Hello,

We supply end-of-arm tooling to builders of sprue pickers, the small arms that lift the sprue out of an injection moulding machine. We need a pair of pneumatic sprue grippers for them: one for pickers with a flat wrist, one for pickers with a round tool clamp. We expect to sell 4,000 of each a year, as a middle-priced product.

The flat wrist holds the gripper with two M6 screws, 31.5 mm apart, and some builders add an M5 screw from the side, 13.2 mm from the wrist face. This version must also tell a 24 V PNP input whether a sprue is held. The other version sits in a 20 mm clamp, or hangs on two M4 screws 17.5 mm apart.

Each gripper gets one 4 x 2.5 mm hose from a 3/2 valve. Air is 6 bar, can drop to 3 bar, when the jaws must still shut, and can reach 10 bar. With no air the jaws must stand open, so that the arm can leave the mould.

They pick sprues of 4 to 12 mm and carry 0.5 kg. A sprue that sticks is pulled with 100 N across the gripper. At 6 bar we want at least 40 N from each jaw anywhere along its grip, and jaws shut within 50 ms of the valve opening, with 1.5 m of hose. The tips should open to 18 mm on the wrist version and 24 mm on the clamp version, whose pickers are less exact.

To pass between the mould halves, neither may exceed 185 mm long, 50 mm wide and 25 mm thick, hoses aside, or 300 g. They cycle about every ten seconds, day and night, among plastic dust.

You are a machine shop for pneumatic parts, so please plan on hand assembly. The budget doesn't stretch to separate special tools for the two versions.

Kind regards

## Design

**1. Four cases set the sizes**

- Sticking sprue: 100 N across the jaws, at worst at their tips.
- Full pressure: 10 bar in the cylinder.
- Low pressure: 3 bar must overcome the springs and the seal.
- No air: a 3/2 valve with one hose can't drive the piston back, so springs must open the jaws.

**2. One jaw head on two cylinders**

One cylinder for both mountings would save parts, but the 20 mm clamp limits it to a small bore and leaves no flat side for a switch. I use two cylinders and one jaw head. The frames come from one die and differ only in their drilling. Jaws, wedge, pivots and guide bush are the same, so no special tool serves only one version.

**3. Pivoting jaws, spread by a wedge**

Parallel jaws would hold a sprue more squarely. But 40 N at 41 mm puts 1.6 N m on each jaw's slide, and the slides would lie open to plastic dust. Pivots are easier to keep greased.

A wedge on the piston rod spreads rollers on the jaw tails, 17 mm behind the pivots. A toggle linkage would grip hard only near one jaw position. The wedge's leverage changes by about 3 % between an empty grip and a 12 mm sprue.

The flanks stand at 17 degrees to the axis:

- At 30 degrees, the clamp version would give only about 28 N at the tips.
- At 10 degrees, its stroke would grow from 19 to 32 mm. The cylinder would be 13 mm longer, and the wedge's tip would reach about 14 mm further forward, where the shut jaws leave it no room.

Strokes of 15 and 19 mm open the jaws by 15.1 and 19.3 degrees. That gives 21.9 and 27.9 mm between the tips. At 19 mm the rollers touch the flanks 0.4 mm from the wedge's tip, so this wedge has no more travel to give.

**4. Bores that fit the mountings**

The clamp version's tube is 20 mm outside. A 16 mm bore leaves 2 mm of wall, and 1 mm beside the M18 x 0.75 threads at its ends. An 18 mm bore would leave no room for those threads. With 100 N at the jaw tips and the tube held in the clamp, the inner end of the front thread sees 10.8 N m / 270 mm³ = 40 MPa. Even three times that in the thread's notch stays under the 240 MPa at which 6061-T6 yields.

The wrist version is a milled block with an 18 mm bore in a rib 22 mm wide. The bore is blind, so the wrist face needs no cover. A plug at the front seats the spring and stops the piston, and the frame shuts it in.

| At 6 bar | Wrist version | Clamp version |
|---|---|---|
| Air force on the piston | 153 N | 121 N |
| Return spring, jaws shut | 26 N | 26 N |
| Net thrust | 127 N | 95 N |
| Torque per jaw, thrust x 17 mm / (2 sin 17°) | 3.7 N m | 2.7 N m |
| With about a quarter lost to friction | 2.7 N m | 2.0 N m |
| Force at the tip, 41.2 mm from the pivot | 65 N | 48 N |

**5. Hard contact, soft guide**

Each roller carries 127 / (2 sin 17°) = 217 N on a line 3.4 mm long, or about 850 MPa of contact pressure. At 10 bar on a thick sprue it is about 1,170 MPa. So the rollers are hardened 100Cr6 and the wedge is case-hardened 16MnCr5. The wedge's round shank slides in an acetal bush pressed into the frame. With the jaws shut, 7.5 mm of it is still guided. The bush is the part meant to wear, and comes out once the head is off.

**6. Pivots in a 17 mm frame**

The jaws turn on flanged bronze collars and 4 mm shoulder rivets. The rivet's shoulder lands on the lower cheek, so rolling its tail can't squeeze the frame onto the jaws, which keep 0.4 mm of end float. Screws would allow jaw changes, but their heads and nuts take height and can work loose. The price is that a worn jaw means drilling out a rivet.

The frame is A380. Its cheeks are 2.55 mm thick at the jaws, 1.75 mm above and below the wedge, and only 1 mm above and below the guide bush. A 100 N pull at the tips puts 100 x 88.7 / 8.5 / 2 = 522 N on each screw that holds the frame.

**7. Teeth for the stuck sprue**

Jaws are investment-cast 42CrMo4 with small pyramid teeth, 0.9 mm high and hardened, and a lip at the tip. One casting serves left and right. At 30 mm from the pivot the grip is 90 N and 67 N a jaw. Holding 100 N there needs a friction coefficient of 0.56 and 0.75, so the teeth must bite into the plastic. At the tips it takes 0.77 and 1.04, and the lip there has no teeth, so it must get some.

**8. Opening without air**

The return springs give 15.1 N (wrist) and 13.4 N (clamp) with the piston home, and 26 N with the jaws shut. A stronger spring would open more surely but take grip and low-pressure margin. A small torsion spring in each jaw keeps its roller on the wedge.

**9. Fast, but not slamming**

The pistons end on metal stops. Air enters through a fixed 0.8 mm hole, in the block's bore floor and in the tube's rear cap. I estimate 1 m/s at the stops at 6 bar, still to be tested. Adjustable throttles would add length and a setting that can be lost.

**10. Knowing that a sprue is held**

A magnet ring on the wrist version's piston works a bought switch beside the rib. On a 4 mm sprue the piston stops short of its empty position, by about 3.7 mm if the sprue lies 30 mm from the pivots and 2.7 mm if it lies at the tips. The switch slides over 16.4 mm under a strap clamp and is set on a sample sprue.

**Making**

- Block body and adapter: milled from 6061-T6 bar, the body anodised. The adapter's nose is turned.
- Tube, rear cap, plug and pistons: turned 6061-T6, the tube and plug anodised. Both cylinder bores are honed.
- Frames: die cast, then faced, bored, drilled and painted. Slides form the side windows and the mouth.
- Jaws: investment cast, faced and reamed, teeth induction hardened.
- Wedge: turned, flanks and tongue milled, case hardened and ground.
- Rollers: turned 100Cr6, hardened and ground.
- Rods: 303 stainless, threaded and ground.
- Rivets: cold headed. Collars: turned phosphor bronze. Guide bushes: turned acetal.
- Switch clamp: milled 6061-T6. Springs: wound from music wire.
- Bought: seals, wear rings, magnet, O-ring, roller pins, switch, nipples, screws and washers.

**Assembly and service**

1. Build each jaw with its spring, collars, roller and pin.
2. Press the bush into the frame, put both jaws in through the mouth, and rivet them.
3. Wrist version: fit seal, rings, rod, spring, plug and wedge to the piston, and push all into the greased bore.
4. Clamp version: screw the tube to the adapter, insert spring and piston from behind, add the wedge, and close with the cap.
5. Slide the head over the wedge and screw it on. On the block, a 4 mm key reaches the M5 screws through the M6 wrist holes.
6. Fit the nipple, and on the block the switch and clamp. Test for leaks, closing and return.

The hose pushes onto a barbed M5 nipple, at the block's side or the tube's rear. The switch has a three-pin socket for the picker's lead.

**Check against the brief**

| Target | Verdict |
|---|---|
| 4,000 of each, no tools for one version only | Tools met: frame die and jaw casting serve both. Output not shown: machining and assembly times to be worked out |
| Mountings | Met: M6 holes 31.5 mm apart, M5 hole 13.2 mm from the wrist face; 20 mm tube, M4 holes 17.5 mm apart |
| 185 x 50 x 25 mm | Met: 162 x 43.6 x 22 and 165 x 41 x 22 mm |
| 300 g | Estimated 245 and 185 g, to be weighed |
| Tips open 18 and 24 mm | Met: 21.9 and 27.9 mm |
| 40 N a jaw | Met by calculation: 65 and 48 N at the tips; friction to be tested |
| Sprues of 4 to 12 mm | Met for size on the outer part of the jaws: on the wrist version, a 12 mm sprue fits only from about 24 mm beyond the pivots. At 30 mm it sits between jaws about 12 degrees open each, so it relies on the teeth for a friction coefficient above tan 12° = 0.21, to be tested |
| 0.5 kg | Met at rest at 6 bar: 4.9 N against at least 96 N of total grip; fast arm moves and low pressure to be tested |
| 100 N pull | Tube strong enough (section 4); frame, pivots and jaws still to be calculated. Hold to be tested once the lip has teeth, the clamp version being the weaker |
| Shuts at 3 bar | Met by calculation: 50 and 34 N left over the return spring, against about 12 N of seal drag |
| 10 bar | Pressure met: 4.5 MPa in the block's 2 mm bore wall, 4 MPa in the tube's, against 240 MPa of yield; the pistons' blows on their stops to be tested |
| Shut within 50 ms | Estimated 25 to 31 ms, to be tested with 1.5 m of hose |
| Open without air | To be tested: the block's spring has 15.1 N at home against up to 12.4 N of estimated seal drag, the clamp version's only 13.4 N. If either sticks, it needs a stronger spring |
| Sprue signal | To be tested on the thinnest sprues |
| Continuous duty in dust | To be tested; joints are greased but have no dust seals. At 3.2 million cycles a year, the fatigue of the return and jaw springs must be calculated before release |
| Middle price | Not costed; needs piece prices and assembly time |

Two more points remain. A sprue falls if the air fails, which follows from jaws that open without air. Each picker needs a guard that keeps people clear of a falling or thrown sprue. The picker's builder has to fit it, because its size depends on the arm's reach and on the moulding machine. The instructions for both versions, still to be written, must warn that the jaws let go when the air fails, and say that the picker must not run without this guard. This stays open until you confirm that the builders will fit it. The switch clamp's screw has only 1.3 mm of clamp metal above and below its hole, because the step it sits in is low. With the screw tightened to 0.8 N m, the clamp sees 380 N x 4.55 mm / 80 mm³ = 22 MPa there, which it bears easily.

design.py (build123d, millimetres) builds the pieces and their assembly, and ends with product, the parts list, where each made piece names the folder of its shop programs. Its other words: bodies: what moves as one, the first standing still; joins: how the copies of a body hold; joints: a tree, each at 0 in the pose drawn; holds_by: the pair that keeps a setting, or hand, or load; flexible: thin and springy; stops: copies that meet at the end of a range; couples: gears, screws, belts and cables; followers: pushed along until they touch; springs: their two ends; order: each copy with the way it comes from, and how far; show: about six seconds of the product at work; stands: false if it is held, hung or bolted down; mounted: what a wall, door or bench holds; set: formed after fitting; part_of: the larger machine; yearly: how many are made in a year; spec: the ratings, loads, sizes and flows of such a product; drives: what moves each axis; tools: tool points with their payload. Part 1 of 2:

FILE: design.py
"""Pneumatic sprue grippers (block cylinder) and 1815S1-X (round cylinder).

Air drives a piston and its wedge forward; the wedge spreads the rollers on the jaw tails and shuts the jaws.
Springs open them again. Each gripper's origin is the middle of the frame's rear face, the jaws toward -y.
Round pieces are built along z.
"""
from math import asin, cos, degrees, hypot, pi, radians, sin, tan

from build123d import *


# General
EDGE = 0.3                      # broken edges and lead-ins
THREAD_LEAD = 0.5               # chamfer at the start of a male thread
M4, M5, M6 = 4, 5, 6
PITCH = {M4: 0.7, M5: 0.8, M6: 1.0}
CLEAR = {M4: 4.5, M5: 5.5}
CAP_HEAD = {M4: (7, 3), M5: (8.5, 4)}                       # ISO 4762 head and key
LOCK_WASHER = {M4: (7, 1.2), M5: (8.8, 1.6)}                # DIN 7980 outside and thickness
KNURLS, KNURL_DEPTH = 36, 0.15
SLIP = 0.05                     # comes off a shaft that slides or locates

# Frame
FRAME_L, FRAME_W, FRAME_T = 54.3, 39.2, 17
FRAME_CORNER, FRAME_ROUND, WINDOW_R, DRAFT, REAR_STOCK = 4, 0.7, 0.8, 1.5, 0.6
REAR_WALL, CROSS_WALL, POST = 5.5, (20.5, 25), 48.6
WINDOW_H = 11.5
MOUTH_W, MOUTH_H = 31.5, 12
SEAT_W, SEAT_H, SEAT_R, SEAT_DEPTH = 31, 11.9, 5.1, 28      # milled room for the jaws
WEDGE_WAY_D, WEDGE_WAY_DEPTH = 13.5, 44                     # keeps the cheeks clear of the wedge
FACE_HOLE_D, FACE_HOLE_SINK, FACE_HOLE_STEP = 4.5, 5.5, 15.5
BLOCK_HOLES, ROUND_HOLES = (13, 13.2), (12.4, 10.5)         # half spacing, first row
BLOCK_SCREW_X = 15.75           # also the two M6 holes for the picker's wrist, through which a 4 mm key reaches the screws
ROUND_SCREW_X, BLOCK_SCREW_L, ROUND_SCREW_L = 15, 12, 14

# Pivots
PIVOT_X, PIVOT_Y = 5.25, -47.5
PIVOT_D, PIVOT_PLAY = 4, 0.04
RIVET_HEAD_D, RIVET_HEAD_H, RIVET_RIM = 6.5, 1.8, 0.3
RIVET_TAIL_D, RIVET_SET_D, RIVET_SET_H = 3, 4.6, 0.55       # semi-tubular tail, rolled over
RIVET_HOLLOW_D, RIVET_HOLLOW_IN = 1.9, 0.3
RIVET_SPARE, RIVET_LEAD_D = 0.15, 3.3                       # the shoulder lands before the head, so the cheeks aren't drawn in
COLLAR_D, COLLAR_L, COLLAR_FLANGE_D, COLLAR_FLANGE_T = 5.5, 4.9, 8, 0.75        # leaves the jaw 0.4 of end float
COLLAR_PRESS, COLLAR_LEAD = 0.02, 0.2

# Jaw, drawn shut about its pivot with the teeth toward -x
JAW_L, JAW_T, JAW_FACE, JAW_BACK, JAW_TAPER, JAW_ROUND = 41.2, 10.5, -4.3, 2.3, 4, 0.6
TOOTH_H, TOOTH_PITCH, TOOTH_TIP, TOOTH_GAP, TOOTH_FIRST, TOOTH_ROWS, LIP_L = 0.9, 2.8, 0.3, 0.1, 12.4, 19, 2
POCKET_W, POCKET_FROM, POCKET_DEPTH = 6, 8.5, 1.4
HUB_R, HUB_T, HUB_BLEND, SPOT_FACE_D = 4.5, 10, 3, 10
TAIL_L, TAIL_W, TAIL_ANGLE = 17, 5.6, 13.5
FORK_W, FORK_ROOT, SPRING_WINDOW, SPRING_WINDOW_H = 4.4, 12.5, 4.5, 5.7
ROLLER_D, ROLLER_W, ROLLER_PIN_D, ROLLER_PIN_L = 6.5, 4, 3, 10
PIN_PRESS = 0.01                # a light fit on the m6 dowel, which the frame's cheeks also shut in

# Jaw spring: 50 N mm open and 87 shut, 570 to 990 MPa at the inner fibre
JAW_WIRE, JAW_COIL_R, JAW_COIL_PITCH, JAW_SPRING_FREE = 1, 3.5, 1.05, -26       # free, it is wound less far than it sits
POST_LEG, JAW_LEG, POST_LEG_ANGLE, JAW_SPRING_WRAP = 12, 4.5, 16, 1427
JAW_COIL_SHIFT = 0.2            # its legs push the coil back onto the collars
JAW_SIDESTEP = 3                # takes its long leg past the frame's post as the jaw goes in

# Wedge and rod
WEDGE_D, WEDGE_L, WEDGE_ANGLE, WEDGE_TIP = 12.9, 31.5, 17, 0.6
WEDGE_SOCKET, WEDGE_THREAD, WEDGE_DRILL = 5, 7.2, 9
TONGUE_W, TONGUE_L, TONGUE_R = 4.5, 6, 1
ROD_D, ROD_THREAD, ROD_RELIEF_D, ROD_RELIEF_L, ROD_SLOT_W, ROD_SLOT_DEPTH, ROD_CLEAR_D = 6, 6, 3, 1.2, 1, 1, 6.8

# Guide bush, whose flange centres the frame on its cylinder
BUSH_D, BUSH_L, BUSH_PRESS, BUSH_PLAY = 15, CROSS_WALL[1], 0.08, 0.12
PILOT_D, PILOT_L, PILOT_DEPTH = 16.3, 2, 2.1
VENT_W, VENT_L = 2.5, 9

# Pistons
BLOCK_BORE, BLOCK_STROKE = 18, 15
ROUND_BORE, ROUND_STROKE = 16, 19
PISTON_L = {BLOCK_BORE: 17.5, ROUND_BORE: 12}
PISTON_CROWN, PISTON_PLAY, PISTON_LAND = 6, 0.4, 1.5        # only the wear ring and the seal touch the bore
SEAL_GROOVE_W, SEAL_SECTION = 3, 3                          # groove for a Z8 seal
SEAL_W, SEAL_HEEL, SEAL_LIP, SEAL_SQUEEZE = 2.55, 1.1, 0.5, 0.2
RING_W, RING_FLOAT, RING_SLIT = 4, 0.2, 1                   # wear ring and magnet are slit, and spring over the lands
WEAR_RING_T, WEAR_RING_PLAY = 1, 0.1
MAGNET_AT, MAGNET_ID, MAGNET_OD = 6, 15, 17.5

# Return springs: 15 N at home in the block version, 13 in the round one, and 26 N shut
SPRING_D, SPRING_WIRE, SPRING_POCKET_D = 12, 1, 12.4
SPRING_COILS, SPRING_FREE = {BLOCK_BORE: 10.5, ROUND_BORE: 11.5}, {BLOCK_BORE: 52.5, ROUND_BORE: 57}

# Block body
BODY_L, BODY_W, BODY_T = 73, 42, 22
FRONT_FLANGE, REAR_FLANGE, BODY_FLOOR, RECESS_R = 5, 9, 5, 2.2
RIB_W, RIB_CHAMFER, BOSS = 22, 5.6, (34.5, 50.5)
PORT_Y, SIDE_HOLE_Y = 45.5, 59.8
BORE_DEPTH, CUSHION_D, CUSHION_DEPTH = 41, 10, 0.6          # the bore ends clear of the clamp screw's thread
PORT_THREAD, PORT_DRILL = 5.5, 13.5
FEED_D = 0.8                                                # a fixed choke, also in the rear cap, keeps the pistons from slamming onto their stops
SIDE_THREAD, SIDE_DRILL = 8, 10.5
PLUG_D, PLUG_PLAY, PLUG_FLOAT, PLUG_SEAT = 19, 0.1, 0.3, 3.2
BORE_LEAD_ANGLE = 30

# Switch and its clamp
SWITCH_W, SWITCH_H, SWITCH_FROM = 5.6, 10, 12
SWITCH_L, SWITCH_ELEMENT = 36, 3                            # it senses this far behind its nose
SOCKET_W, SOCKET_H, SOCKET_DEPTH, SOCKET_KEY, SOCKET_PITCH, SOCKET_PIN_D = 4.6, 2, 4, 1.4, 1.25, 0.5
SOCKET_Y, SOCKET_Z = 42, -2
CLAMP_W, CLAMP_Y = 7, (33.2, 48.2)
CLAMP_FOOT, CLAMP_HEEL, CLAMP_RELIEF, CLAMP_PLAY = 2, 1.4, 0.3, 0.1
CLAMP_SCREW_Y, CLAMP_SCREW_L = 44.4, 14
CLAMP_HOLE_D = 4.3                                          # ISO 273 fine for M4, with 1.3 of metal above and below
CLAMP_HEAD_D, CLAMP_HEAD_H = 7, 2.6                         # JIS B 1111 pan head

# Adapter, tube and cap
ADAPTER_L, ADAPTER_W = 12.5, 41
ADAPTER_HOLE_X, ADAPTER_HOLE_Y, COUNTERBORE_D, COUNTERBORE_DEPTH = 8.75, 5.2, 8, 4.5    # for ISO 4762 M4 screws
SCREW_POCKET_D, SCREW_POCKET_DEPTH = 7.5, 4
TUBE_D, TUBE_L, CAP_L = 20, 46, 7                           # 20 mm is the standard clamping diameter
TUBE_THREAD_D, TUBE_PITCH, TUBE_RELIEF, NECK_D = 18, 0.75, 1.2, 17              # M18 x 0.75 at both ends
NOSE_L, NOSE_SOCKET, ADAPTER_SEAT = 6, 7.2, 6.7
CAP_SPIGOT, CAP_THREAD_L, CAP_SOCKET, CAP_PLAY = 9, 4.9, 5.3, 0.15
TUBE_LEAD_L, TUBE_LEAD_ANGLE = 1.3, 20                                          # for piston seal and O-ring
ORING_ID, ORING_CORD, ORING_AT, ORING_GROOVE_W, ORING_ROOT_D = 14, 1, 6.7, 1.4, 14.4    # squeezed 20 %
SPANNER_HOLE_D, SPANNER_HOLE_R, SPANNER_HOLE_DEPTH = 2.5, 7, 3

# M5 nipple for 4 x 2.5 polyurethane tube
NIPPLE_AF, NIPPLE_HEX, NIPPLE_L, NIPPLE_THREAD, NIPPLE_BORE = 7, 2.6, 10.2, 4.5, 1.5
BARB_D, BARB_NECK_D, BARB_TIP_D, BARB_L = 3.3, 2.6, 2.3, 2.8
WASHER_D, WASHER_T = 8.4, 0.6

# Where the two lie
AXIS_Z = BODY_T / 2
ROUND_AT = (-66, 5)

# Sizes that follow
ROLLER_AT = (TAIL_L * sin(radians(TAIL_ANGLE)), TAIL_L * cos(radians(TAIL_ANGLE)))
WEDGE_SIN, WEDGE_COS, WEDGE_TAN = (f(radians(WEDGE_ANGLE)) for f in (sin, cos, tan))
APEX_SHUT = PIVOT_Y + ROLLER_AT[1] - ((PIVOT_X + ROLLER_AT[0]) * WEDGE_COS - ROLLER_D / 2) / WEDGE_SIN
WEDGE_SHUT = round(APEX_SHUT + WEDGE_TIP / 2 / WEDGE_TAN + WEDGE_L, 1)
BLOCK_HOME, ROUND_HOME = BORE_DEPTH, ADAPTER_L + TUBE_L - CAP_SPIGOT
BLOCK_ROD_L = BLOCK_HOME - PISTON_CROWN - WEDGE_SHUT - BLOCK_STROKE + WEDGE_SOCKET
ROUND_ROD_L = ROUND_HOME - PISTON_CROWN - WEDGE_SHUT - ROUND_STROKE + WEDGE_SOCKET
PLUG_L = BLOCK_HOME - PISTON_L[BLOCK_BORE] - BLOCK_STROKE
PLUG_DEPTH = PLUG_L - EDGE + PLUG_FLOAT
SPRING_FITTED = {BLOCK_BORE: BLOCK_HOME - PISTON_CROWN - PLUG_SEAT, ROUND_BORE: ROUND_HOME - PISTON_CROWN - ADAPTER_SEAT}
SEAL_AT = PISTON_LAND + SEAL_GROOVE_W - SEAL_W
WEAR_RING_AT = {bore: length - PISTON_LAND - RING_W - RING_FLOAT for bore, length in PISTON_L.items()}
BUSH_BORE = WEDGE_D + BUSH_PLAY + BUSH_PRESS                # closes as the bush is pressed in
BUSH_SEAT_DEPTH = BUSH_L + 1
LOWER_CHEEK = (FRAME_T - SEAT_H) / 2
RIVET_SHANK = FRAME_T - LOWER_CHEEK + RIVET_SPARE
RIVET_GRIP = RIVET_SHANK + LOWER_CHEEK
COLLAR_BORE = PIVOT_D + COLLAR_PRESS                        # closes to the pivot's size as the collar is pressed in
SPRING_RATE = {bore: 81500 * SPRING_WIRE ** 4 / (8 * (SPRING_D - SPRING_WIRE) ** 3 * coils) for bore, coils in SPRING_COILS.items()}
SWITCH_TOP = BODY_FLOOR - BODY_T / 2 + SWITCH_H
CLAMP_ROOF = SWITCH_TOP + CLAMP_PLAY
CLAMP_SCREW_Z = (CLAMP_ROOF + BODY_T / 2) / 2               # amid the clamp's metal above the switch
SWITCH_BACK, SWITCH_FORWARD = SWITCH_FROM + SWITCH_L + REAR_FLANGE - BODY_L, round(SWITCH_FROM - FRONT_FLANGE - LOCK_WASHER[M5][1] - M5, 1)
JAW_SPRING_H = JAW_COIL_PITCH * JAW_SPRING_WRAP / 360

UP = (Align.CENTER, Align.CENTER, Align.MIN)
DOWN = (Align.CENTER, Align.CENTER, Align.MAX)


def swing(stroke):
    """Degrees that a jaw stands open when the wedge is drawn back by stroke."""
    lead = WEDGE_ANGLE - TAIL_ANGLE
    return degrees(asin(stroke * WEDGE_SIN / TAIL_L + sin(radians(lead)))) - lead


def half_section(*points):
    """A face through (radius, z) points, to be revolved about z."""
    return Face(Wire.make_polygon([(r, 0, z) for r, z in points]))


def tapped_hole(d, thread, drill, pitch=None, point=140):
    """The room of a blind tapped hole that runs from z = 0 downward."""
    core = (d - (pitch or PITCH[d])) / 2
    outline = half_section((0, 0), (d / 2 + EDGE, 0), (d / 2, -EDGE), (d / 2, -thread), (core, -thread), (core, -drill),
                           (0, -drill - core / tan(radians(point / 2))))
    return Solid.revolve(outline, 360, Axis.Z)


def drafted_window(plane, width, height, depth, beyond):
    """What a slide forms: width by height on the plane, narrowing inward over depth."""
    wires = []
    for at in (beyond, -depth):
        grow = 2 * at * tan(radians(DRAFT))
        outline = Face.make_rect(width + grow, height + grow, plane.offset(at))
        wires.append(outline.fillet_2d(WINDOW_R, outline.vertices()).outer_wire())
    return Solid.make_loft(wires, ruled=True)


def side_windows(side, beyond=1):
    return [drafted_window(Plane((side * FRAME_W / 2, -(a + b) / 2, 0), x_dir=(0, 1, 0), z_dir=(side, 0, 0)), b - a, WINDOW_H, FRAME_W / 2, beyond)
            for a, b in ((REAR_WALL, CROSS_WALL[0]), (CROSS_WALL[1], POST))]


def mouth(beyond=1):
    return drafted_window(Plane.XZ.offset(FRAME_L), MOUTH_W, MOUTH_H, FRAME_L - POST + 1.5, beyond)


def frame_outside():
    """The casting's outside, drafted from the parting at z = 0, with stock on the rear face."""
    with BuildPart() as outside:
        with BuildSketch() as plan:
            with Locations((0, REAR_STOCK)):
                Rectangle(FRAME_W, FRAME_L + REAR_STOCK, align=(Align.CENTER, Align.MAX))
            fillet(plan.vertices().group_by(Axis.Y)[0], FRAME_CORNER)
        extrude(amount=FRAME_T / 2, taper=DRAFT)
        fillet(outside.edges().group_by(Axis.Z)[-1].sort_by(Axis.Y)[:-1], FRAME_ROUND)
        mirror(about=Plane.XY)
    return outside.part


def face_holes(pattern):
    x, first = pattern
    return [(side * x, -first - row * FACE_HOLE_STEP) for side in (-1, 1) for row in (0, 1)]


def frame(pattern, screw, screw_x):
    """The die-cast jaw frame; the two versions differ in their drilling only."""
    outside = frame_outside()
    with BuildPart() as part:
        add(outside)
        split(bisect_by=Plane.XZ)
        add([*side_windows(-1), *side_windows(1), mouth()], mode=Mode.SUBTRACT)
        with BuildSketch(Plane.XZ.offset(FRAME_L)):
            RectangleRounded(SEAT_W, SEAT_H, SEAT_R)
        extrude(amount=-SEAT_DEPTH, mode=Mode.SUBTRACT)
        with Locations(Rot(-90, 0, 0)):
            CounterSinkHole(BUSH_D / 2, BUSH_D / 2 + EDGE, BUSH_SEAT_DEPTH, 90)
            Hole(WEDGE_WAY_D / 2, WEDGE_WAY_DEPTH)
            with Locations((-screw_x, 0), (screw_x, 0)):
                CounterSinkHole(screw / 2, screw / 2 + EDGE, REAR_WALL + 2, 90)
        for face in (Pos(0, 0, FRAME_T / 2), Pos(0, 0, -FRAME_T / 2) * Rot(0, 180, 0)):
            with Locations(face), Locations(*face_holes(pattern)):
                CounterSinkHole(FACE_HOLE_D / 2, FACE_HOLE_SINK / 2, FRAME_T / 2, 90)
        with Locations((-PIVOT_X, PIVOT_Y), (PIVOT_X, PIVOT_Y)):
            with Locations((0, 0, FRAME_T / 2)):
                CounterSinkHole(PIVOT_D / 2, PIVOT_D / 2 + EDGE, FRAME_T / 2, 90)
            with Locations((0, 0, -SEAT_H / 2)):
                CounterSinkHole(RIVET_TAIL_D / 2, RIVET_LEAD_D / 2, LOWER_CHEEK + 1, 118)
    return part.part


def make_block_frame():
    return frame(BLOCK_HOLES, M5, BLOCK_SCREW_X)


def make_round_frame():
    return frame(ROUND_HOLES, M4, ROUND_SCREW_X)


def make_jaw(machined=True):
    """One casting serves both sides; the window in its hub holds the spring, the fork in its tail the roller."""
    crest = JAW_FACE - TOOTH_H
    back = Plane((JAW_BACK, 0, 0), x_dir=(sin(radians(JAW_TAPER)), cos(radians(JAW_TAPER)), 0),
                 z_dir=(cos(radians(JAW_TAPER)), -sin(radians(JAW_TAPER)), 0))
    with BuildPart() as tooth:
        for x, side in ((JAW_FACE, TOOTH_PITCH / 2 ** 0.5 - TOOTH_GAP), (crest, TOOTH_TIP)):
            with BuildSketch(Plane.YZ.offset(x)):
                Rectangle(side, side, rotation=45)
        loft(ruled=True)
    with BuildPart() as part:
        # Finger: half round at the tip, tapering along its back
        with BuildSketch(Plane.YZ.offset(JAW_FACE)) as finger:
            Rectangle(JAW_L - JAW_T / 2, JAW_T, align=(Align.MAX, Align.CENTER))
            with Locations((JAW_T / 2 - JAW_L, 0)):
                Circle(JAW_T / 2)
        extrude(amount=JAW_BACK - JAW_FACE + 1)
        split(bisect_by=back, keep=Keep.BOTTOM)
        fillet(part.faces().sort_by(Axis.X)[-1].edges().sort_by(Axis.Y)[:-1], JAW_ROUND)
        with BuildSketch(back):
            pocket_to = JAW_L - (JAW_T - POCKET_W) / 2
            with Locations((-(POCKET_FROM + pocket_to) / 2, 0)):
                SlotOverall(pocket_to - POCKET_FROM, POCKET_W)
        extrude(amount=-POCKET_DEPTH, mode=Mode.SUBTRACT)
        fillet(part.faces().filter_by(back).sort_by(Axis.X)[0].edges(), WINDOW_R)
        # Hub and tail
        with BuildSketch() as tail:
            Circle(HUB_R)
            SlotCenterPoint((ROLLER_AT[0] / 2, ROLLER_AT[1] / 2), ROLLER_AT, TAIL_W)
            fillet([v for v in tail.vertices() if abs(hypot(v.X, v.Y) - HUB_R) < 0.01 and v.Y > 1], HUB_BLEND)
        extrude(amount=JAW_T / 2, both=True)
        with BuildSketch(Plane.YZ):
            RectangleRounded(2 * SPRING_WINDOW, SPRING_WINDOW_H, EDGE)
            with Locations((FORK_ROOT, 0)):
                RectangleRounded(TAIL_L, FORK_W, JAW_ROUND, align=(Align.MIN, Align.CENTER))
        extrude(amount=TAIL_L, both=True, mode=Mode.SUBTRACT)
        if machined:
            with Locations(*[Rot(0, turn, 0) * Pos(0, 0, HUB_T / 2) for turn in (0, 180)]):
                Cylinder(SPOT_FACE_D / 2, 1, align=UP, mode=Mode.SUBTRACT)
                CounterSinkHole(COLLAR_D / 2, COLLAR_D / 2 + EDGE, HUB_T / 2 - 1, 90)
            with Locations((*ROLLER_AT, JAW_T / 2)):
                CounterSinkHole((ROLLER_PIN_D - PIN_PRESS) / 2, ROLLER_PIN_D / 2 + EDGE, JAW_T, 90)
        # The lip at the tip and the diamond teeth, trimmed to the finger
        with BuildPart():
            with Locations((crest, -JAW_L - 1, 0)):
                Box(TOOTH_H, LIP_L + 1, JAW_T, align=(Align.MIN, Align.MIN, Align.CENTER))
            with Locations(*[(0, -TOOTH_FIRST - row * TOOTH_PITCH / 2, k * TOOTH_PITCH / 2)
                             for row in range(TOOTH_ROWS) for k in range(-4, 5) if (row + k) % 2 == 0]):
                add(tooth.part)
            extrude(finger.sketch, amount=-TOOTH_H, mode=Mode.INTERSECT)
    return part.part


def rivet(tail):
    """The shoulder rivet, its head on z = 0; tail is the outline of its far end."""
    r, t, dome = (PIVOT_D - PIVOT_PLAY) / 2, (RIVET_TAIL_D - PIVOT_PLAY) / 2, RIVET_HEAD_H - RIVET_RIM
    with BuildPart() as part:
        with BuildSketch(Plane.XZ):
            with BuildLine():
                RadiusArc((0, RIVET_HEAD_H), (RIVET_HEAD_D / 2, RIVET_RIM), (RIVET_HEAD_D ** 2 / 4 + dome ** 2) / (2 * dome))
                Polyline((RIVET_HEAD_D / 2, RIVET_RIM), (RIVET_HEAD_D / 2, 0), (r, 0), (r, -RIVET_SHANK), (t, -RIVET_SHANK), *tail, (0, RIVET_HEAD_H))
            make_face()
        revolve(axis=Axis.Z)
    return part.part


def rivet_hollow():
    """The floor of the hollow in the rivet's tail."""
    floor = RIVET_HOLLOW_IN - RIVET_GRIP
    return [(RIVET_HOLLOW_D / 2, floor), (0, floor + EDGE)]


def make_pivot_rivet():
    rim, hollow, end = RIVET_SET_D / 2, RIVET_HOLLOW_D / 2, -RIVET_GRIP - RIVET_SET_H
    return rivet([((RIVET_TAIL_D - PIVOT_PLAY) / 2, -RIVET_GRIP), (rim, -RIVET_GRIP), (rim, end + EDGE), (rim - EDGE, end),
                  (hollow + EDGE, end), (hollow, end + EDGE), *rivet_hollow()])


def make_collar():
    """Two of them meet inside the jaw spring's coil, and hold it in the jaw before the rivet is in."""
    with BuildPart() as part:
        Cylinder(COLLAR_FLANGE_D / 2, COLLAR_FLANGE_T, align=DOWN)
        Cylinder((COLLAR_D + COLLAR_PRESS) / 2, COLLAR_L, align=UP)
        chamfer(part.edges().sort_by(Axis.Z)[-1], EDGE)
        with Locations(Pos(0, 0, -COLLAR_FLANGE_T) * Rot(180, 0, 0)):
            CounterSinkHole(COLLAR_BORE / 2, COLLAR_BORE / 2 + EDGE, None, 90)
        with Locations((0, 0, COLLAR_L)):
            CounterSinkHole(COLLAR_BORE / 2, COLLAR_BORE / 2 + COLLAR_LEAD, None, 90)
    return part.part


def make_roller():
    with BuildPart() as part:
        Cylinder(ROLLER_D / 2, ROLLER_W)
        Hole((ROLLER_PIN_D + SLIP) / 2)
        chamfer(part.edges().filter_by(GeomType.CIRCLE), EDGE)
    return part.part


def make_roller_pin():
    with BuildPart() as part:
        Cylinder(ROLLER_PIN_D / 2, ROLLER_PIN_L, align=UP)
        chamfer(part.edges().filter_by(GeomType.CIRCLE), EDGE)
    return part.part


def jaw_spring_legs():
    """Tip and root of the leg on the frame's post, then root and tip of the leg in the jaw."""
    first, last = POST_LEG_ANGLE, POST_LEG_ANGLE - JAW_SPRING_WRAP
    return [Vector(x, -JAW_COIL_R, z * JAW_SPRING_H / 2).rotate(Axis.Z, angle)
            for x, z, angle in ((POST_LEG, 1, first), (0, 1, first), (0, -1, last), (-JAW_LEG, -1, last))]


def make_jaw_spring():
    # Music wire EN 10270-1 DH. Drawn as it sits in the round version; in the block version it is wound 4 degrees further
    post_tip, post_root, jaw_root, jaw_tip = jaw_spring_legs()
    with BuildPart() as part:
        with BuildLine(mode=Mode.PRIVATE) as coil:
            Helix(JAW_COIL_PITCH, JAW_SPRING_H, JAW_COIL_R)
        path = Pos(0, 0, -JAW_SPRING_H / 2) * Rot(0, 0, POST_LEG_ANGLE - JAW_SPRING_WRAP - 90) * coil.line.edge()
        with BuildSketch(Plane(path @ 0, z_dir=path % 0)):
            Circle(JAW_WIRE / 2)
        sweep(path=path, is_frenet=True)
        lower, upper = part.faces().filter_by(GeomType.PLANE).sort_by(Axis.Z)
        extrude(lower, JAW_LEG, dir=(jaw_tip - jaw_root).normalized())
        extrude(upper, POST_LEG, dir=(post_tip - post_root).normalized())
    return part.part


def make_wedge():
    """Each roller bears on a line across a flat flank, and the two keep the wedge square. Its round shank runs in the guide
    bush, with 7.5 mm still in it when the jaws are shut. The socket centres it on the rod and keeps bending off the stud;
    the tongue passes between the jaws' hubs, and takes the key that screws it on."""
    with BuildPart() as part:
        Cylinder(WEDGE_D / 2, WEDGE_L, align=UP)
        chamfer(part.edges().sort_by(Axis.Z)[0], EDGE)
        with Locations(Rot(180, 0, 0)):
            CounterSinkHole(ROD_D / 2, ROD_D / 2 + EDGE, WEDGE_SOCKET, 90)
            with Locations((0, 0, -WEDGE_SOCKET)):
                add(tapped_hole(M4, WEDGE_THREAD, WEDGE_DRILL), mode=Mode.SUBTRACT)
        with BuildSketch(Plane.YZ):
            with Locations((TONGUE_W / 2, WEDGE_L - TONGUE_L)):
                RectangleRounded(WEDGE_D, WEDGE_L, TONGUE_R, align=Align.MIN)
            mirror(about=Plane.YZ)
        extrude(amount=WEDGE_D, both=True, mode=Mode.SUBTRACT)
        for side in (-1, 1):
            split(bisect_by=Plane((side * WEDGE_TIP / 2, 0, WEDGE_L), z_dir=(side * WEDGE_COS, 0, WEDGE_SIN)), keep=Keep.BOTTOM)
    return part.part


def rod(length):
    """The piston rod, its shoulders at z = 0 and length, with an M4 stud at each end and a screwdriver slot to hold it by."""
    r = (ROD_D - SLIP) / 2
    end = [(r, -EDGE), (r - EDGE, 0), (ROD_RELIEF_D / 2, 0), (ROD_RELIEF_D / 2, ROD_RELIEF_L), (M4 / 2, ROD_RELIEF_L),
           (M4 / 2, ROD_THREAD - THREAD_LEAD), (M4 / 2 - THREAD_LEAD, ROD_THREAD), (0, ROD_THREAD)]
    with BuildPart() as part:
        revolve(half_section(*[(x, -z) for x, z in reversed(end)], *[(x, length + z) for x, z in end]), Axis.Z)
        with Locations((0, 0, -ROD_THREAD)):
            Box(ROD_D, ROD_SLOT_W, ROD_SLOT_DEPTH, align=UP, mode=Mode.SUBTRACT)
    return part.part


def make_block_rod():
    return rod(BLOCK_ROD_L)


def make_round_rod():
    return rod(ROUND_ROD_L)


def piston_grooves(bore):
    """Start, width and root diameter of each groove, by what lies in it."""
    grooves = {"seal": (PISTON_LAND, SEAL_GROOVE_W, bore - 2 * SEAL_SECTION), "wear ring": (WEAR_RING_AT[bore], RING_W + RING_FLOAT, bore - 2 * WEAR_RING_T)}
    return {**grooves, "magnet": (MAGNET_AT, RING_W + RING_FLOAT, MAGNET_ID)} if bore == BLOCK_BORE else grooves


def piston(bore):
    """The piston, its air side on z = 0; the skirt guides the spring and is the forward stop."""
    with BuildPart() as part:
        Cylinder((bore - PISTON_PLAY) / 2, PISTON_L[bore], align=UP)
        chamfer(part.edges().filter_by(GeomType.CIRCLE), EDGE)
        for at, width, root in piston_grooves(bore).values():
            revolve(half_section((root / 2, at), (bore, at), (bore, at + width), (root / 2, at + width)), Axis.Z, mode=Mode.SUBTRACT)
        with Locations((0, 0, PISTON_L[bore])):
            CounterSinkHole(SPRING_POCKET_D / 2, SPRING_POCKET_D / 2 + EDGE, PISTON_L[bore] - PISTON_CROWN, 90)
        with Locations((0, 0, PISTON_CROWN)):
            CounterSinkHole(M4 / 2, M4 / 2 + EDGE, PISTON_CROWN, 90)
    return part.part


def make_block_piston():
    return piston(BLOCK_BORE)


def make_round_piston():
    return piston(ROUND_BORE)


def u_cup(bore):
    """The piston seal as moulded, its lips on z = 0 toward the air; bore and groove bend them in by 12 % of its section."""
    outer, inner, heel = bore / 2, bore / 2 - SEAL_SECTION, SEAL_W - SEAL_HEEL
    with BuildPart() as part:
        revolve(half_section((inner - SEAL_SQUEEZE, 0), (inner - SEAL_SQUEEZE + SEAL_LIP, 0), (inner + EDGE + SEAL_LIP, heel),
                             (outer - EDGE - SEAL_LIP, heel), (outer + SEAL_SQUEEZE - SEAL_LIP, 0), (outer + SEAL_SQUEEZE, 0),
                             (outer - EDGE, heel), (outer - EDGE, SEAL_W), (inner, SEAL_W), (inner, heel)), Axis.Z)
    return part.part


def make_block_seal():
    return u_cup(BLOCK_BORE)


def make_round_seal():
    return u_cup(ROUND_BORE)


def ring(outer, inner, length, slit=0):
    with BuildPart() as part:
        Cylinder(outer / 2, length, align=UP)
        Hole(inner / 2)
        if slit:
            Box(slit, outer, length, align=(Align.CENTER, Align.MIN, Align.MIN), mode=Mode.SUBTRACT)
    return part.part


def make_magnet_ring():
    return ring(MAGNET_OD, MAGNET_ID, RING_W, RING_SLIT)


def wear_ring(bore):
    return ring(bore - WEAR_RING_PLAY, bore - 2 * WEAR_RING_T, RING_W, RING_SLIT)


def make_block_wear_ring():
    return wear_ring(BLOCK_BORE)


def make_round_wear_ring():
    return wear_ring(ROUND_BORE)


def coil_spring(bore):
    # Music wire EN 10270-1 DH, ends closed and ground; drawn as its envelope
    return ring(SPRING_D, SPRING_D - 2 * SPRING_WIRE, SPRING_FITTED[bore])


def make_return_spring():
    return coil_spring(BLOCK_BORE)


def make_round_return_spring():
    return coil_spring(ROUND_BORE)


def make_sealing_washer():
    return ring(WASHER_D, M5, WASHER_T)


def make_guide_bush():
    """Carries the wedge from the frame's rear face, z = 0, through its cross wall. The flange is shut in between frame and
    cylinder, and the spring side breathes through the slot into the side window."""
    with BuildPart() as part:
        Cylinder((PILOT_D - SLIP) / 2, PILOT_L, align=DOWN)
        Cylinder((BUSH_D + BUSH_PRESS) / 2, BUSH_L, align=UP)
        chamfer(part.edges().group_by(Axis.Z)[0] + part.edges().group_by(Axis.Z)[-1], EDGE)
        with Locations(Pos(0, 0, -PILOT_L) * Rot(180, 0, 0)):
            CounterSinkHole(BUSH_BORE / 2, BUSH_BORE / 2 + EDGE, None, 90)
        with BuildSketch(Plane.YZ):
            SlotOverall(2 * VENT_L, VENT_W, rotation=90)
        extrude(amount=PILOT_D, mode=Mode.SUBTRACT)
    return part.part


def pilot_recess():
    """The room for the guide bush's flange, from z = 0 downward."""
    r = PILOT_D / 2
    return Solid.revolve(half_section((0, 0), (r + EDGE, 0), (r, -EDGE), (r, -PILOT_DEPTH), (0, -PILOT_DEPTH)), 360, Axis.Z)


def make_bore_plug():
    """Seats the block's return spring and stops its piston. The frame, on z = 0, shuts it in, and the spring keeps it there."""
    with BuildPart() as part:
        Cylinder((PLUG_D - PLUG_PLAY) / 2, PLUG_L, align=UP)
        chamfer(part.edges().sort_by(Axis.Z)[-1], EDGE)
        with Locations(Rot(180, 0, 0)):
            add(pilot_recess(), mode=Mode.SUBTRACT)
            Hole(ROD_CLEAR_D / 2)
        with Locations((0, 0, PLUG_L)):
            CounterSinkHole(SPRING_POCKET_D / 2, SPRING_POCKET_D / 2 + EDGE, PLUG_L - PLUG_SEAT, 90)
    return part.part


def rib_bevels(side):
    """From and to of each stretch of the rib's bevel; on the right the clamp's boss interrupts it."""
    first, last = FRONT_FLANGE, BODY_L - REAR_FLANGE
    return [(first, last)] if side < 0 else [(first, BOSS[0]), (BOSS[1], last)]


def make_block_body():
    top, wall = BODY_T / 2, RIB_W / 2
    with BuildPart() as part:
        with BuildSketch(Plane.YZ) as side_view:
            Rectangle(BODY_L, BODY_T, align=(Align.MIN, Align.CENTER))
            chamfer(side_view.vertices(), EDGE)
        extrude(amount=BODY_W / 2, both=True)
        # A recess on each side leaves the rib, the floor and the two flanges
        for side in (-1, 1):
            with BuildSketch(Plane.YZ.offset(side * wall)):
                with Locations((FRONT_FLANGE, BODY_FLOOR - top)):
                    RectangleRounded(BODY_L - FRONT_FLANGE - REAR_FLANGE, BODY_T, RECESS_R, align=Align.MIN)
            extrude(amount=side * BODY_W, mode=Mode.SUBTRACT)
            for start, end in rib_bevels(side):
                with BuildSketch(Plane.XZ.offset(-start)):
                    with Locations((side * wall, top)):
                        RegularPolygon(RIB_CHAMFER, 4)
                extrude(amount=start - end, mode=Mode.SUBTRACT)
        chamfer(part.edges().group_by(Axis.X)[0] + part.edges().group_by(Axis.X)[-1], EDGE)
        # Cylinder bore with the plug's seat and the seal's lead-in
        with BuildSketch():
            seat, bore = PLUG_D / 2, BLOCK_BORE / 2
            Polygon((0, 0), (seat + EDGE, 0), (seat, EDGE), (seat, PLUG_DEPTH), (bore, PLUG_DEPTH + (seat - bore) / tan(radians(BORE_LEAD_ANGLE))), (bore, BORE_DEPTH),
                    (CUSHION_D / 2, BORE_DEPTH), (CUSHION_D / 2, BORE_DEPTH + CUSHION_DEPTH), (0, BORE_DEPTH + CUSHION_DEPTH), align=None)
        revolve(axis=Axis.Y, mode=Mode.SUBTRACT)
        with BuildSketch(Plane.XZ.offset(-BORE_DEPTH)):
            Circle(FEED_D / 2)
        extrude(amount=BORE_DEPTH - PORT_Y, mode=Mode.SUBTRACT)
        # M5 air port, blind M5 fixing hole, M4 for the switch clamp
        with Locations(Pos(-wall, PORT_Y, 0) * Rot(0, -90, 0)):
            add(tapped_hole(M5, PORT_THREAD, PORT_DRILL), mode=Mode.SUBTRACT)
        with Locations(Pos(-wall, SIDE_HOLE_Y, 0) * Rot(0, -90, 0)):
            add(tapped_hole(M5, SIDE_THREAD, SIDE_DRILL), mode=Mode.SUBTRACT)
        with Locations(Pos(wall, CLAMP_SCREW_Y, CLAMP_SCREW_Z) * Rot(0, 90, 0)):
            add(tapped_hole(M4, SIDE_THREAD, SIDE_DRILL), mode=Mode.SUBTRACT)
        # Flange holes
        with Locations(Plane.XZ), Locations((-BLOCK_SCREW_X, 0), (BLOCK_SCREW_X, 0)):
            Hole(CLEAR[M5] / 2, FRONT_FLANGE)
        with Locations(Pos(0, BODY_L, 0) * Rot(-90, 0, 0)), Locations((-BLOCK_SCREW_X, 0), (BLOCK_SCREW_X, 0)):
            CounterSinkHole(M6 / 2, M6 / 2 + EDGE, REAR_FLANGE, 90)
    return part.part


def make_switch():
    """Magnetic switch of one section, which slides on the recess's floor under its clamp, its reading face on x = 0.
    The keyed socket in its outer face is free at every setting; its lead belongs to the picker."""
    with BuildPart() as part:
        with BuildSketch(Plane.YZ) as side_view:
            with Locations((SWITCH_FROM, SWITCH_TOP)):
                Rectangle(SWITCH_L, SWITCH_H, align=(Align.MIN, Align.MAX))
            chamfer(side_view.vertices().group_by(Axis.X)[-1].sort_by(Axis.Y)[0], RECESS_R)     # clears the recess's corner
        extrude(amount=SWITCH_W)
        socket = Plane((SWITCH_W - SOCKET_DEPTH, SOCKET_Y, SOCKET_Z), x_dir=(0, 1, 0), z_dir=(1, 0, 0))     # 24 V, signal, 0 V
        with BuildSketch(socket):
            Rectangle(SOCKET_W, SOCKET_H)
            Rectangle(SOCKET_KEY, SOCKET_KEY, align=(Align.CENTER, Align.MIN))
        extrude(amount=SOCKET_DEPTH, mode=Mode.SUBTRACT)
        with Locations(socket), GridLocations(SOCKET_PITCH, 0, 3, 1):
            Cylinder(SOCKET_PIN_D / 2, SOCKET_DEPTH - 1, align=UP)
    return part.part


def clamp_outline():
    """The strap clamp across the gripper: its heel on the rib, its toe pressing on the switch's outer face with 380 N at 0.8 N m."""
    top = BODY_T / 2
    return [(CLAMP_W, CLAMP_FOOT), (CLAMP_W, top), (EDGE, top), (0, top - EDGE), (0, top - CLAMP_HEEL), (CLAMP_RELIEF, top - CLAMP_HEEL),
            (CLAMP_RELIEF, CLAMP_ROOF), (SWITCH_W, CLAMP_ROOF), (SWITCH_W, CLAMP_FOOT)]


def make_switch_clamp():
    with BuildPart() as part:
        with BuildSketch(Plane.XZ.offset(-CLAMP_Y[1])):
            Polygon(*clamp_outline(), align=None)
        extrude(amount=CLAMP_Y[1] - CLAMP_Y[0])
        chamfer(part.edges().group_by(Axis.X)[-1], EDGE)
        with Locations(Pos(CLAMP_W, CLAMP_SCREW_Y, CLAMP_SCREW_Z) * Rot(0, 90, 0)):
            Hole(CLAMP_HOLE_D / 2)
    return part.part


def threaded_spigot(length):
    """Outline of an M18 x 0.75 spigot for the tube, from its shoulder on z = 0."""
    thread, neck = TUBE_THREAD_D / 2, NECK_D / 2
    return [(neck, 0), (neck, TUBE_RELIEF), (thread, TUBE_RELIEF), (thread, length - THREAD_LEAD), (thread - THREAD_LEAD, length)]


def make_adapter():
    """The round cylinder's front cover: the tube screws onto its nose, which holds the return spring and stops the piston."""
    with BuildPart() as part:
        Box(ADAPTER_W, ADAPTER_L, BODY_T, align=(Align.CENTER, Align.MIN, Align.CENTER))
        chamfer(part.edges().filter_by(Axis.Y, reverse=True), EDGE)
        with BuildSketch():
            with Locations((0, ADAPTER_L)):
                Polygon((0, 0), *threaded_spigot(NOSE_L), (0, NOSE_L), align=None)
        revolve(axis=Axis.Y)
        with Locations(Plane.XZ):
            add(pilot_recess(), mode=Mode.SUBTRACT)
            Hole(ROD_CLEAR_D / 2)
        with Locations(Pos(0, ADAPTER_L + NOSE_L, 0) * Rot(-90, 0, 0)):
            CounterSinkHole(SPRING_POCKET_D / 2, SPRING_POCKET_D / 2 + EDGE, ADAPTER_L + NOSE_L - ADAPTER_SEAT, 90)
        with Locations(Pos(0, ADAPTER_L, 0) * Rot(-90, 0, 0)):
            with Locations((-ROUND_SCREW_X, 0), (ROUND_SCREW_X, 0)):
                CounterBoreHole(CLEAR[M4] / 2, SCREW_POCKET_D / 2, SCREW_POCKET_DEPTH)
        with Locations(*[(side * ADAPTER_HOLE_X, ADAPTER_HOLE_Y, BODY_T / 2) for side in (-1, 1)]):
            CounterSinkHole(COUNTERBORE_D / 2, COUNTERBORE_D / 2 + EDGE, COUNTERBORE_DEPTH, 90)
            Hole(CLEAR[M4] / 2)
    return part.part


def tube_mouth():
    """The tube's rear end from the outside in: the cap's thread, then the lead-in for piston seal and O-ring."""
    thread, bore, socket = TUBE_THREAD_D / 2, ROUND_BORE / 2, TUBE_L - CAP_SOCKET
    return [(thread, TUBE_L), (thread, socket), (bore + TUBE_LEAD_L * tan(radians(TUBE_LEAD_ANGLE)), socket), (bore, socket - TUBE_LEAD_L)]


def make_tube():
    """The round cylinder, its front end on z = 0."""
    thread, bore = TUBE_THREAD_D / 2, ROUND_BORE / 2
    with BuildPart() as part:
        revolve(half_section((thread, 0), (TUBE_D / 2, 0), (TUBE_D / 2, TUBE_L), *tube_mouth(), (bore, NOSE_SOCKET), (thread, NOSE_SOCKET)), Axis.Z)
    return part.part


def make_rear_cap():
    """Screws into the tube, its shoulder on z = 0; the M5 air port ends in the choke. The O-ring on its nose passes clear
    inside the tube's thread, and seals in the honed bore."""
    r, nose, root, floor = TUBE_D / 2, (ROUND_BORE - CAP_PLAY) / 2, ORING_ROOT_D / 2, CUSHION_DEPTH - CAP_SPIGOT
    groove = [(nose, -ORING_AT), (root, -ORING_AT), (root, -ORING_AT - ORING_GROOVE_W), (nose, -ORING_AT - ORING_GROOVE_W)]
    with BuildPart() as part:
        revolve(half_section((0, CAP_L), (r - EDGE, CAP_L), (r, CAP_L - EDGE), (r, 0), *[(x, -z) for x, z in threaded_spigot(CAP_THREAD_L)], (nose, -CAP_THREAD_L),
                             *groove, (nose, EDGE - CAP_SPIGOT), (nose - EDGE, -CAP_SPIGOT), (CUSHION_D / 2, -CAP_SPIGOT), (CUSHION_D / 2, floor), (0, floor)), Axis.Z)
        with Locations((0, 0, CAP_L)):
            add(tapped_hole(M5, PORT_THREAD, PORT_DRILL), mode=Mode.SUBTRACT)
            Hole(FEED_D / 2)
            with PolarLocations(SPANNER_HOLE_R, 2):
                Hole(SPANNER_HOLE_D / 2, SPANNER_HOLE_DEPTH)
    return part.part


def make_cap_oring():
    with BuildPart() as part:
        Torus((ORING_ID + ORING_CORD) / 2, ORING_CORD / 2)
    return part.part


def make_nipple():
    neck, barb = BARB_NECK_D / 2, BARB_D / 2
    second = NIPPLE_L - BARB_L - 0.8
    with BuildPart() as part:
        with BuildSketch():
            RegularPolygon(NIPPLE_AF / 2, 6, major_radius=False)
        extrude(amount=NIPPLE_HEX)
        Cone(NIPPLE_AF / 2 + 2 * NIPPLE_HEX, NIPPLE_AF / 2 - 0.1, NIPPLE_HEX, align=UP, mode=Mode.INTERSECT)
        revolve(half_section((0, -NIPPLE_THREAD), (M5 / 2 - THREAD_LEAD, -NIPPLE_THREAD), (M5 / 2, THREAD_LEAD - NIPPLE_THREAD), (M5 / 2, NIPPLE_HEX), (neck, NIPPLE_HEX),
                             (neck, second - BARB_L), (barb, second - BARB_L), (neck, second), (neck, NIPPLE_L - BARB_L), (barb, NIPPLE_L - BARB_L),
                             (BARB_TIP_D / 2, NIPPLE_L), (0, NIPPLE_L)), Axis.Z)
        Hole(NIPPLE_BORE / 2)
    return part.part


def cap_screw(d, length, knurled=False):
    head_d, key = CAP_HEAD[d]
    with BuildPart() as part:
        Cylinder(head_d / 2, d, align=UP)
        chamfer(part.edges().sort_by(Axis.Z)[-1], d / 10)
        Cylinder(d / 2, length, align=DOWN)
        chamfer(part.edges().sort_by(Axis.Z)[0], THREAD_LEAD)
        with BuildSketch(Plane.XY.offset(d)):
            RegularPolygon(key / 2, 6, major_radius=False)
        extrude(amount=-0.55 * d, mode=Mode.SUBTRACT)
        if knurled:
            with BuildSketch():
                Polygon(*[Vector(head_d / 2 + 0.02 - KNURL_DEPTH * (k % 2), 0).rotate(Axis.Z, 180 * k / KNURLS) for k in range(2 * KNURLS)], align=None)
            extrude(amount=length + d, both=True, mode=Mode.INTERSECT)
    return part.part


def make_block_screw():
    return cap_screw(M5, BLOCK_SCREW_L, knurled=True)


def make_round_screw():
    return cap_screw(M4, ROUND_SCREW_L)


def make_clamp_screw():
    with BuildPart() as part:
        Cylinder(CLAMP_HEAD_D / 2, CLAMP_HEAD_H, align=UP)
        fillet(part.edges().sort_by(Axis.Z)[-1], 0.9)
        Cylinder(M4 / 2, CLAMP_SCREW_L, align=DOWN)
        chamfer(part.edges().sort_by(Axis.Z)[0], 0.5)
        for plane in (Plane.XZ, Plane.YZ):
            with BuildSketch(plane):
                Polygon((-0.6, 1), (0.6, 1), (2.1, CLAMP_HEAD_H), (-2.1, CLAMP_HEAD_H), align=None)
            extrude(amount=0.45, both=True, mode=Mode.SUBTRACT)
    return part.part


def lock_washer(d):
    outer, thickness = LOCK_WASHER[d]
    with BuildPart() as part:
        Cylinder(outer / 2, thickness, align=UP)
        chamfer(part.edges().filter_by(GeomType.CIRCLE), 0.2)
        Hole(d / 2 + SLIP)
        Box(outer, 0.5, thickness, align=(Align.MIN, Align.CENTER, Align.MIN), mode=Mode.SUBTRACT)
    return part.part


def make_lock_washer():
    return lock_washer(M4)


def make_block_washer():
    return lock_washer(M5)

# Places
BLOCK, ROUND = Pos(0, 0, AXIS_Z), Pos(*ROUND_AT, AXIS_Z)
FORWARD, REARWARD = Rot(90, 0, 0), Rot(-90, 0, 0)           # a round piece's z toward the jaws, or away from them
LEFT, RIGHT = Rot(0, -90, 0), Rot(0, 90, 0)
GRIPPERS = (("block", BLOCK, BLOCK_STROKE), ("round", ROUND, ROUND_STROKE))
SIDES = (("left", -1), ("right", 1))
# Name, side, opening and pivot of each jaw; a left jaw is a right one turned over
JAWS = [(f"{name} {hand}", side, swing(stroke), at * Rot(0, 90 - 90 * side, 0) * Pos(PIVOT_X, PIVOT_Y))
        for name, at, stroke in GRIPPERS for hand, side in SIDES]
PIVOTS = [pivot for *_, pivot in JAWS]
COILS = [pivot * Pos(0, JAW_COIL_SHIFT) for pivot in PIVOTS]
OPEN = [pivot * Rot(0, 0, angle) for *_, angle, pivot in JAWS]

if __name__ == "__main__":
    jaw, collar, roller, roller_pin, pivot_rivet = make_jaw(), make_collar(), make_roller(), make_roller_pin(), make_pivot_rivet()
    jaw_spring, wedge, guide_bush, block_washer = make_jaw_spring(), make_wedge(), make_guide_bush(), make_block_washer()
    nipple, washer, block_screw, round_screw = make_nipple(), make_sealing_washer(), make_block_screw(), make_round_screw()
    port = BLOCK * Pos(-RIB_W / 2, PORT_Y) * LEFT
    clamp_seat = BLOCK * Pos(RIB_W / 2 + CLAMP_W, CLAMP_SCREW_Y, CLAMP_SCREW_Z) * RIGHT
    tube_end = ROUND * Pos(0, ADAPTER_L + TUBE_L) * REARWARD
    assembly = Compound(children=[
        BLOCK * make_block_body(),  # Block body-1
        BLOCK * make_block_frame(),  # Block frame-1
        BLOCK * REARWARD * make_bore_plug(),  # Bore plug-1
        BLOCK * Pos(0, BLOCK_HOME) * FORWARD * make_block_piston(),  # Block piston-1
        BLOCK * Pos(0, BLOCK_HOME - SEAL_AT) * FORWARD * make_block_seal(),  # Block seal-1
        BLOCK * Pos(0, BLOCK_HOME - MAGNET_AT) * FORWARD * make_magnet_ring(),  # Magnet ring-1
        BLOCK * Pos(0, BLOCK_HOME - WEAR_RING_AT[BLOCK_BORE]) * FORWARD * make_block_wear_ring(),  # Block wear ring-1
        BLOCK * Pos(0, BLOCK_HOME - PISTON_CROWN) * FORWARD * make_return_spring(),  # Return spring-1
        BLOCK * Pos(0, BLOCK_HOME - PISTON_CROWN) * FORWARD * make_block_rod(),  # Block rod-1
        *[BLOCK * Pos(side * BLOCK_SCREW_X, FRONT_FLANGE) * REARWARD * block_washer for side in (-1, 1)],  # Block washer
        *[BLOCK * Pos(side * BLOCK_SCREW_X, FRONT_FLANGE + LOCK_WASHER[M5][1]) * REARWARD * block_screw for side in (-1, 1)],  # Block screw
        BLOCK * Pos(RIB_W / 2, 0) * make_switch(),  # Switch-1
        BLOCK * Pos(RIB_W / 2, 0) * make_switch_clamp(),  # Switch clamp-1
        clamp_seat * make_lock_washer(),  # Lock washer-1
        clamp_seat * Pos(0, 0, LOCK_WASHER[M4][1]) * make_clamp_screw(),  # Clamp screw-1
        ROUND * make_adapter(),  # Adapter-1
        ROUND * make_round_frame(),  # Round frame-1
        ROUND * Pos(0, ADAPTER_L) * REARWARD * make_tube(),  # Tube-1
        tube_end * make_rear_cap(),  # Rear cap-1
        tube_end * Pos(0, 0, -ORING_AT - ORING_GROOVE_W / 2) * make_cap_oring(),  # Cap O-ring-1
        ROUND * Pos(0, ROUND_HOME) * FORWARD * make_round_piston(),  # Round piston-1
        ROUND * Pos(0, ROUND_HOME - SEAL_AT) * FORWARD * make_round_seal(),  # Round seal-1
        ROUND * Pos(0, ROUND_HOME - WEAR_RING_AT[ROUND_BORE]) * FORWARD * make_round_wear_ring(),  # Round wear ring-1
        ROUND * Pos(0, ROUND_HOME - PISTON_CROWN) * FORWARD * make_round_return_spring(),  # Round return spring-1
        ROUND * Pos(0, ROUND_HOME - PISTON_CROWN) * FORWARD * make_round_rod(),  # Round rod-1
        *[ROUND * Pos(side * ROUND_SCREW_X, ADAPTER_L - SCREW_POCKET_DEPTH) * REARWARD * round_screw for side in (-1, 1)],  # Round screw
        *[seat * washer for seat in (port, tube_end * Pos(0, 0, CAP_L))],  # Sealing washer
        *[seat * Pos(0, 0, WASHER_T) * nipple for seat in (port * Rot(0, 0, -15), tube_end * Pos(0, 0, CAP_L))],  # Nipple
        *[at * FORWARD * guide_bush for at in (BLOCK, ROUND)],  # Guide bush
        *[at * Pos(0, WEDGE_SHUT + stroke) * FORWARD * wedge for _, at, stroke in GRIPPERS],  # Wedge
        *[at * jaw for at in OPEN],  # Jaw
        *[at * Rot(0, turn, 0) * Pos(0, 0, -HUB_T / 2) * collar for at in OPEN for turn in (0, 180)],  # Collar
        *[at * Pos(*ROLLER_AT) * roller for at in OPEN],  # Roller
        *[at * Pos(*ROLLER_AT, -ROLLER_PIN_L / 2) * roller_pin for at in OPEN],  # Roller pin
        *[at * jaw_spring for at in COILS],  # Jaw spring
        *[Pos(at.position) * Pos(0, 0, FRAME_T / 2 + RIVET_SPARE) * pivot_rivet for at in PIVOTS],  # Pivot rivet
    ])


def point(at, *local):
    return [round(v, 3) for v in (at * Pos(*local)).position]


def way(at, *local):
    return [round(v, 4) for v in (at * Pos(*local)).position - at.position]


def thread(male, d, start, end, pitch=None):
    """A thread between two points, or between two heights on the piece's z axis."""
    start, end = ([0, 0, p] if isinstance(p, (int, float)) else list(p) for p in (start, end))
    return {"male": male, "d": d, "pitch": pitch or PITCH[d], "from": start, "to": end}


def rod_threads(length):
    return [thread(True, M4, -ROD_RELIEF_L, -ROD_THREAD), thread(True, M4, length + ROD_RELIEF_L, length + ROD_THREAD)]


def thrust(bore, stroke, mpa):
    """Newtons at the end of the stroke: the air's, less the return spring's."""
    return round(mpa * pi * bore ** 2 / 4 - SPRING_RATE[bore] * (SPRING_FREE[bore] - SPRING_FITTED[bore] + stroke))


def put(copies, direction=None, travel=None):
    step = {"put": [copies] if isinstance(copies, str) else copies}
    return {**step, "from": list(direction), "travel": travel} if direction else step


def head_steps(frame_copy, left, right):
    """Each jaw is built as a unit, its spring captive on its collars. It goes in wide open near the middle of the mouth, and
    moves out until the spring's leg is behind the post; the first waits further out for the second. Then one hand holds a jaw
    by its finger, and the other puts in the rivet."""
    def unit(n):
        at, side = OPEN[n - 1], JAWS[n - 1][1]
        return [put(f"Jaw-{n}"), put(f"Jaw spring-{n}", way(at, 1, 0, 0), 12), put(f"Collar-{2 * n - 1}", (0, 0, -side), 8), put(f"Collar-{2 * n}", (0, 0, side), 8),
                put(f"Roller-{n}", way(at, 0, 1, 0), 10), put(f"Roller pin-{n}", (0, 0, side), 14)]

    return [put(frame_copy), put(f"Guide bush-{right // 2}", REAR, 30), *[{"group": f"jaw {n}", "steps": unit(n)} for n in (left, right)],
            {"put": [f"@jaw {left}"], "path": [[JAW_SIDESTEP, 0, 0], [0, -32, 0]]},
            {"put": [f"@jaw {right}"], "path": [[-JAW_SIDESTEP, 0, 0], [0, -32, 0]], "aside": {step["put"][0]: [-JAW_SIDESTEP, 1, 0] for step in unit(left)}},
            *[put(f"Pivot rivet-{n}", (0, 0, 1), 25) for n in (left, right)]]


FRONT, REAR = (0, -1, 0), (0, 1, 0)
GRIP_AT = (JAW_FACE - TOOTH_H, -30)
ALUMINIUM, GREY = "aluminium 6061-T6", "#9aa5ad anodised aluminium"

product = {
    "name": "Pneumatic sprue grippers and 1815S1-X",
    "yearly": 4000,
    "pieces": {
        "Block body": {"folder": "block_body", "material": ALUMINIUM, "finish": GREY},
        "Block frame": {"folder": "block_frame", "material": "aluminium A380", "finish": "black paint"},
        "Round frame": {"folder": "round_frame", "material": "aluminium A380", "finish": "black paint"},
        "Adapter": {"folder": "adapter", "material": ALUMINIUM, "finish": "aluminium",
                    "threads": [thread(True, TUBE_THREAD_D, (0, ADAPTER_L + TUBE_RELIEF, 0), (0, ADAPTER_L + NOSE_L, 0), TUBE_PITCH)]},
        "Tube": {"folder": "tube", "material": ALUMINIUM, "finish": "#dfa955 anodised aluminium",
                 "threads": [thread(False, TUBE_THREAD_D, 0, NOSE_SOCKET - TUBE_RELIEF, TUBE_PITCH),
                             thread(False, TUBE_THREAD_D, TUBE_L, TUBE_L - CAP_SOCKET + TUBE_RELIEF, TUBE_PITCH)]},
        "Rear cap": {"folder": "rear_cap", "material": ALUMINIUM, "finish": "aluminium",
                     "threads": [thread(True, TUBE_THREAD_D, -TUBE_RELIEF, -CAP_THREAD_L, TUBE_PITCH)]},
        "Bore plug": {"folder": "bore_plug", "material": ALUMINIUM, "finish": GREY},
        "Block piston": {"folder": "block_piston", "material": ALUMINIUM, "finish": "aluminium", "threads": [thread(False, M4, 0, PISTON_CROWN)]},
        "Round piston": {"folder": "round_piston", "material": ALUMINIUM, "finish": "aluminium", "threads": [thread(False, M4, 0, PISTON_CROWN)]},
        "Block rod": {"folder": "block_rod", "material": "stainless steel 303", "finish": "stainless steel", "threads": rod_threads(BLOCK_ROD_L)},
        "Round rod": {"folder": "round_rod", "material": "stainless steel 303", "finish": "stainless steel", "threads": rod_threads(ROUND_ROD_L)},
        "Wedge": {"folder": "wedge", "material": "case-hardening steel 16MnCr5", "finish": "steel",
                  "threads": [thread(False, M4, WEDGE_SOCKET, WEDGE_SOCKET + WEDGE_THREAD)]},
        "Jaw": {"folder": "jaw", "material": "alloy steel 42CrMo4", "finish": "blackened steel"},
        "Collar": {"folder": "collar", "material": "phosphor bronze", "finish": "bronze"},
        "Roller": {"folder": "roller", "material": "bearing steel 100Cr6", "finish": "steel"},
        "Pivot rivet": {"folder": "pivot_rivet", "material": "cold-heading steel C10C", "finish": "blackened steel", "set": True},
        "Jaw spring": {"folder": "jaw_spring", "material": "spring steel", "finish": "blackened steel", "flexible": True},
        "Return spring": {"folder": "return_spring", "material": "spring steel", "finish": "steel"},
        "Round return spring": {"folder": "round_return_spring", "material": "spring steel", "finish": "steel"},
        "Guide bush": {"folder": "guide_bush", "material": "acetal (POM)", "finish": "black plastic"},
        "Switch clamp": {"folder": "switch_clamp", "material": ALUMINIUM, "finish": "aluminium"},
        "Switch": {"bought": f"magnetic cylinder sensor, PNP, 6 to 30 V DC 100 mA, sensing {SWITCH_ELEMENT} mm from its nose, with keyed 3-pin socket",
                   "material": ALUMINIUM, "finish": "aluminium", "grams": 4},
        "Magnet ring": {"bought": "slit piston magnet 17.5 x 15 x 4, flexible NdFeB strip in a nitrile binder", "material": "rubber NBR", "finish": "dark grey rubber", "grams": 1.3},
        "Block wear ring": {"bought": "slit piston wear ring 18 x 16 x 4, POM", "material": "acetal (POM)", "finish": "white plastic", "grams": 0.3},
        "Round wear ring": {"bought": "slit piston wear ring 16 x 14 x 4, POM", "material": "acetal (POM)", "finish": "white plastic", "grams": 0.25},
        "Block seal": {"bought": "pneumatic U-cup lip seal Z8 18 x 12 x 2.55, NBR", "material": "rubber NBR", "finish": "black rubber", "grams": 0.3},
        "Round seal": {"bought": "pneumatic U-cup lip seal Z8 16 x 10 x 2.55, NBR", "material": "rubber NBR", "finish": "black rubber", "grams": 0.3},
        "Cap O-ring": {"bought": f"ORING {ORING_ID}x{ORING_CORD}", "material": "rubber NBR"},
        "Nipple": {"bought": "barbed nipple M5 for 4 x 2.5 hose, nickel-plated brass", "material": "brass C360", "finish": "nickel", "grams": 1.8,
                   "threads": [thread(True, M5, 0, -NIPPLE_THREAD)]},
        "Sealing washer": {"bought": "sealing washer M5, 8.4 x 5 x 0.6", "material": "PA6", "finish": "#c8403c plastic", "grams": 0.03},
        "Roller pin": {"bought": f"hardened dowel pin ISO 8734 {ROLLER_PIN_D} m6 x {ROLLER_PIN_L}", "material": "bearing steel 100Cr6", "finish": "steel", "grams": 0.55},
        "Block screw": {"bought": f"ISO4762 M5x{BLOCK_SCREW_L}", "finish": "nickel"},
        "Round screw": {"bought": f"ISO4762 M4x{ROUND_SCREW_L}", "finish": "nickel"},
        "Clamp screw": {"bought": f"cross-recess pan head screw JIS B 1111 M4 x {CLAMP_SCREW_L}", "material": "cold-heading steel C10C", "finish": "nickel", "grams": 2,
                        "threads": [thread(True, M4, 0, -CLAMP_SCREW_L)]},
        "Lock washer": {"bought": "lock washer DIN 7980 M4", "material": "spring steel", "finish": "nickel", "grams": 0.2},
        "Block washer": {"bought": "lock washer DIN 7980 M5", "material": "spring steel", "finish": "nickel", "grams": 0.4},
    },
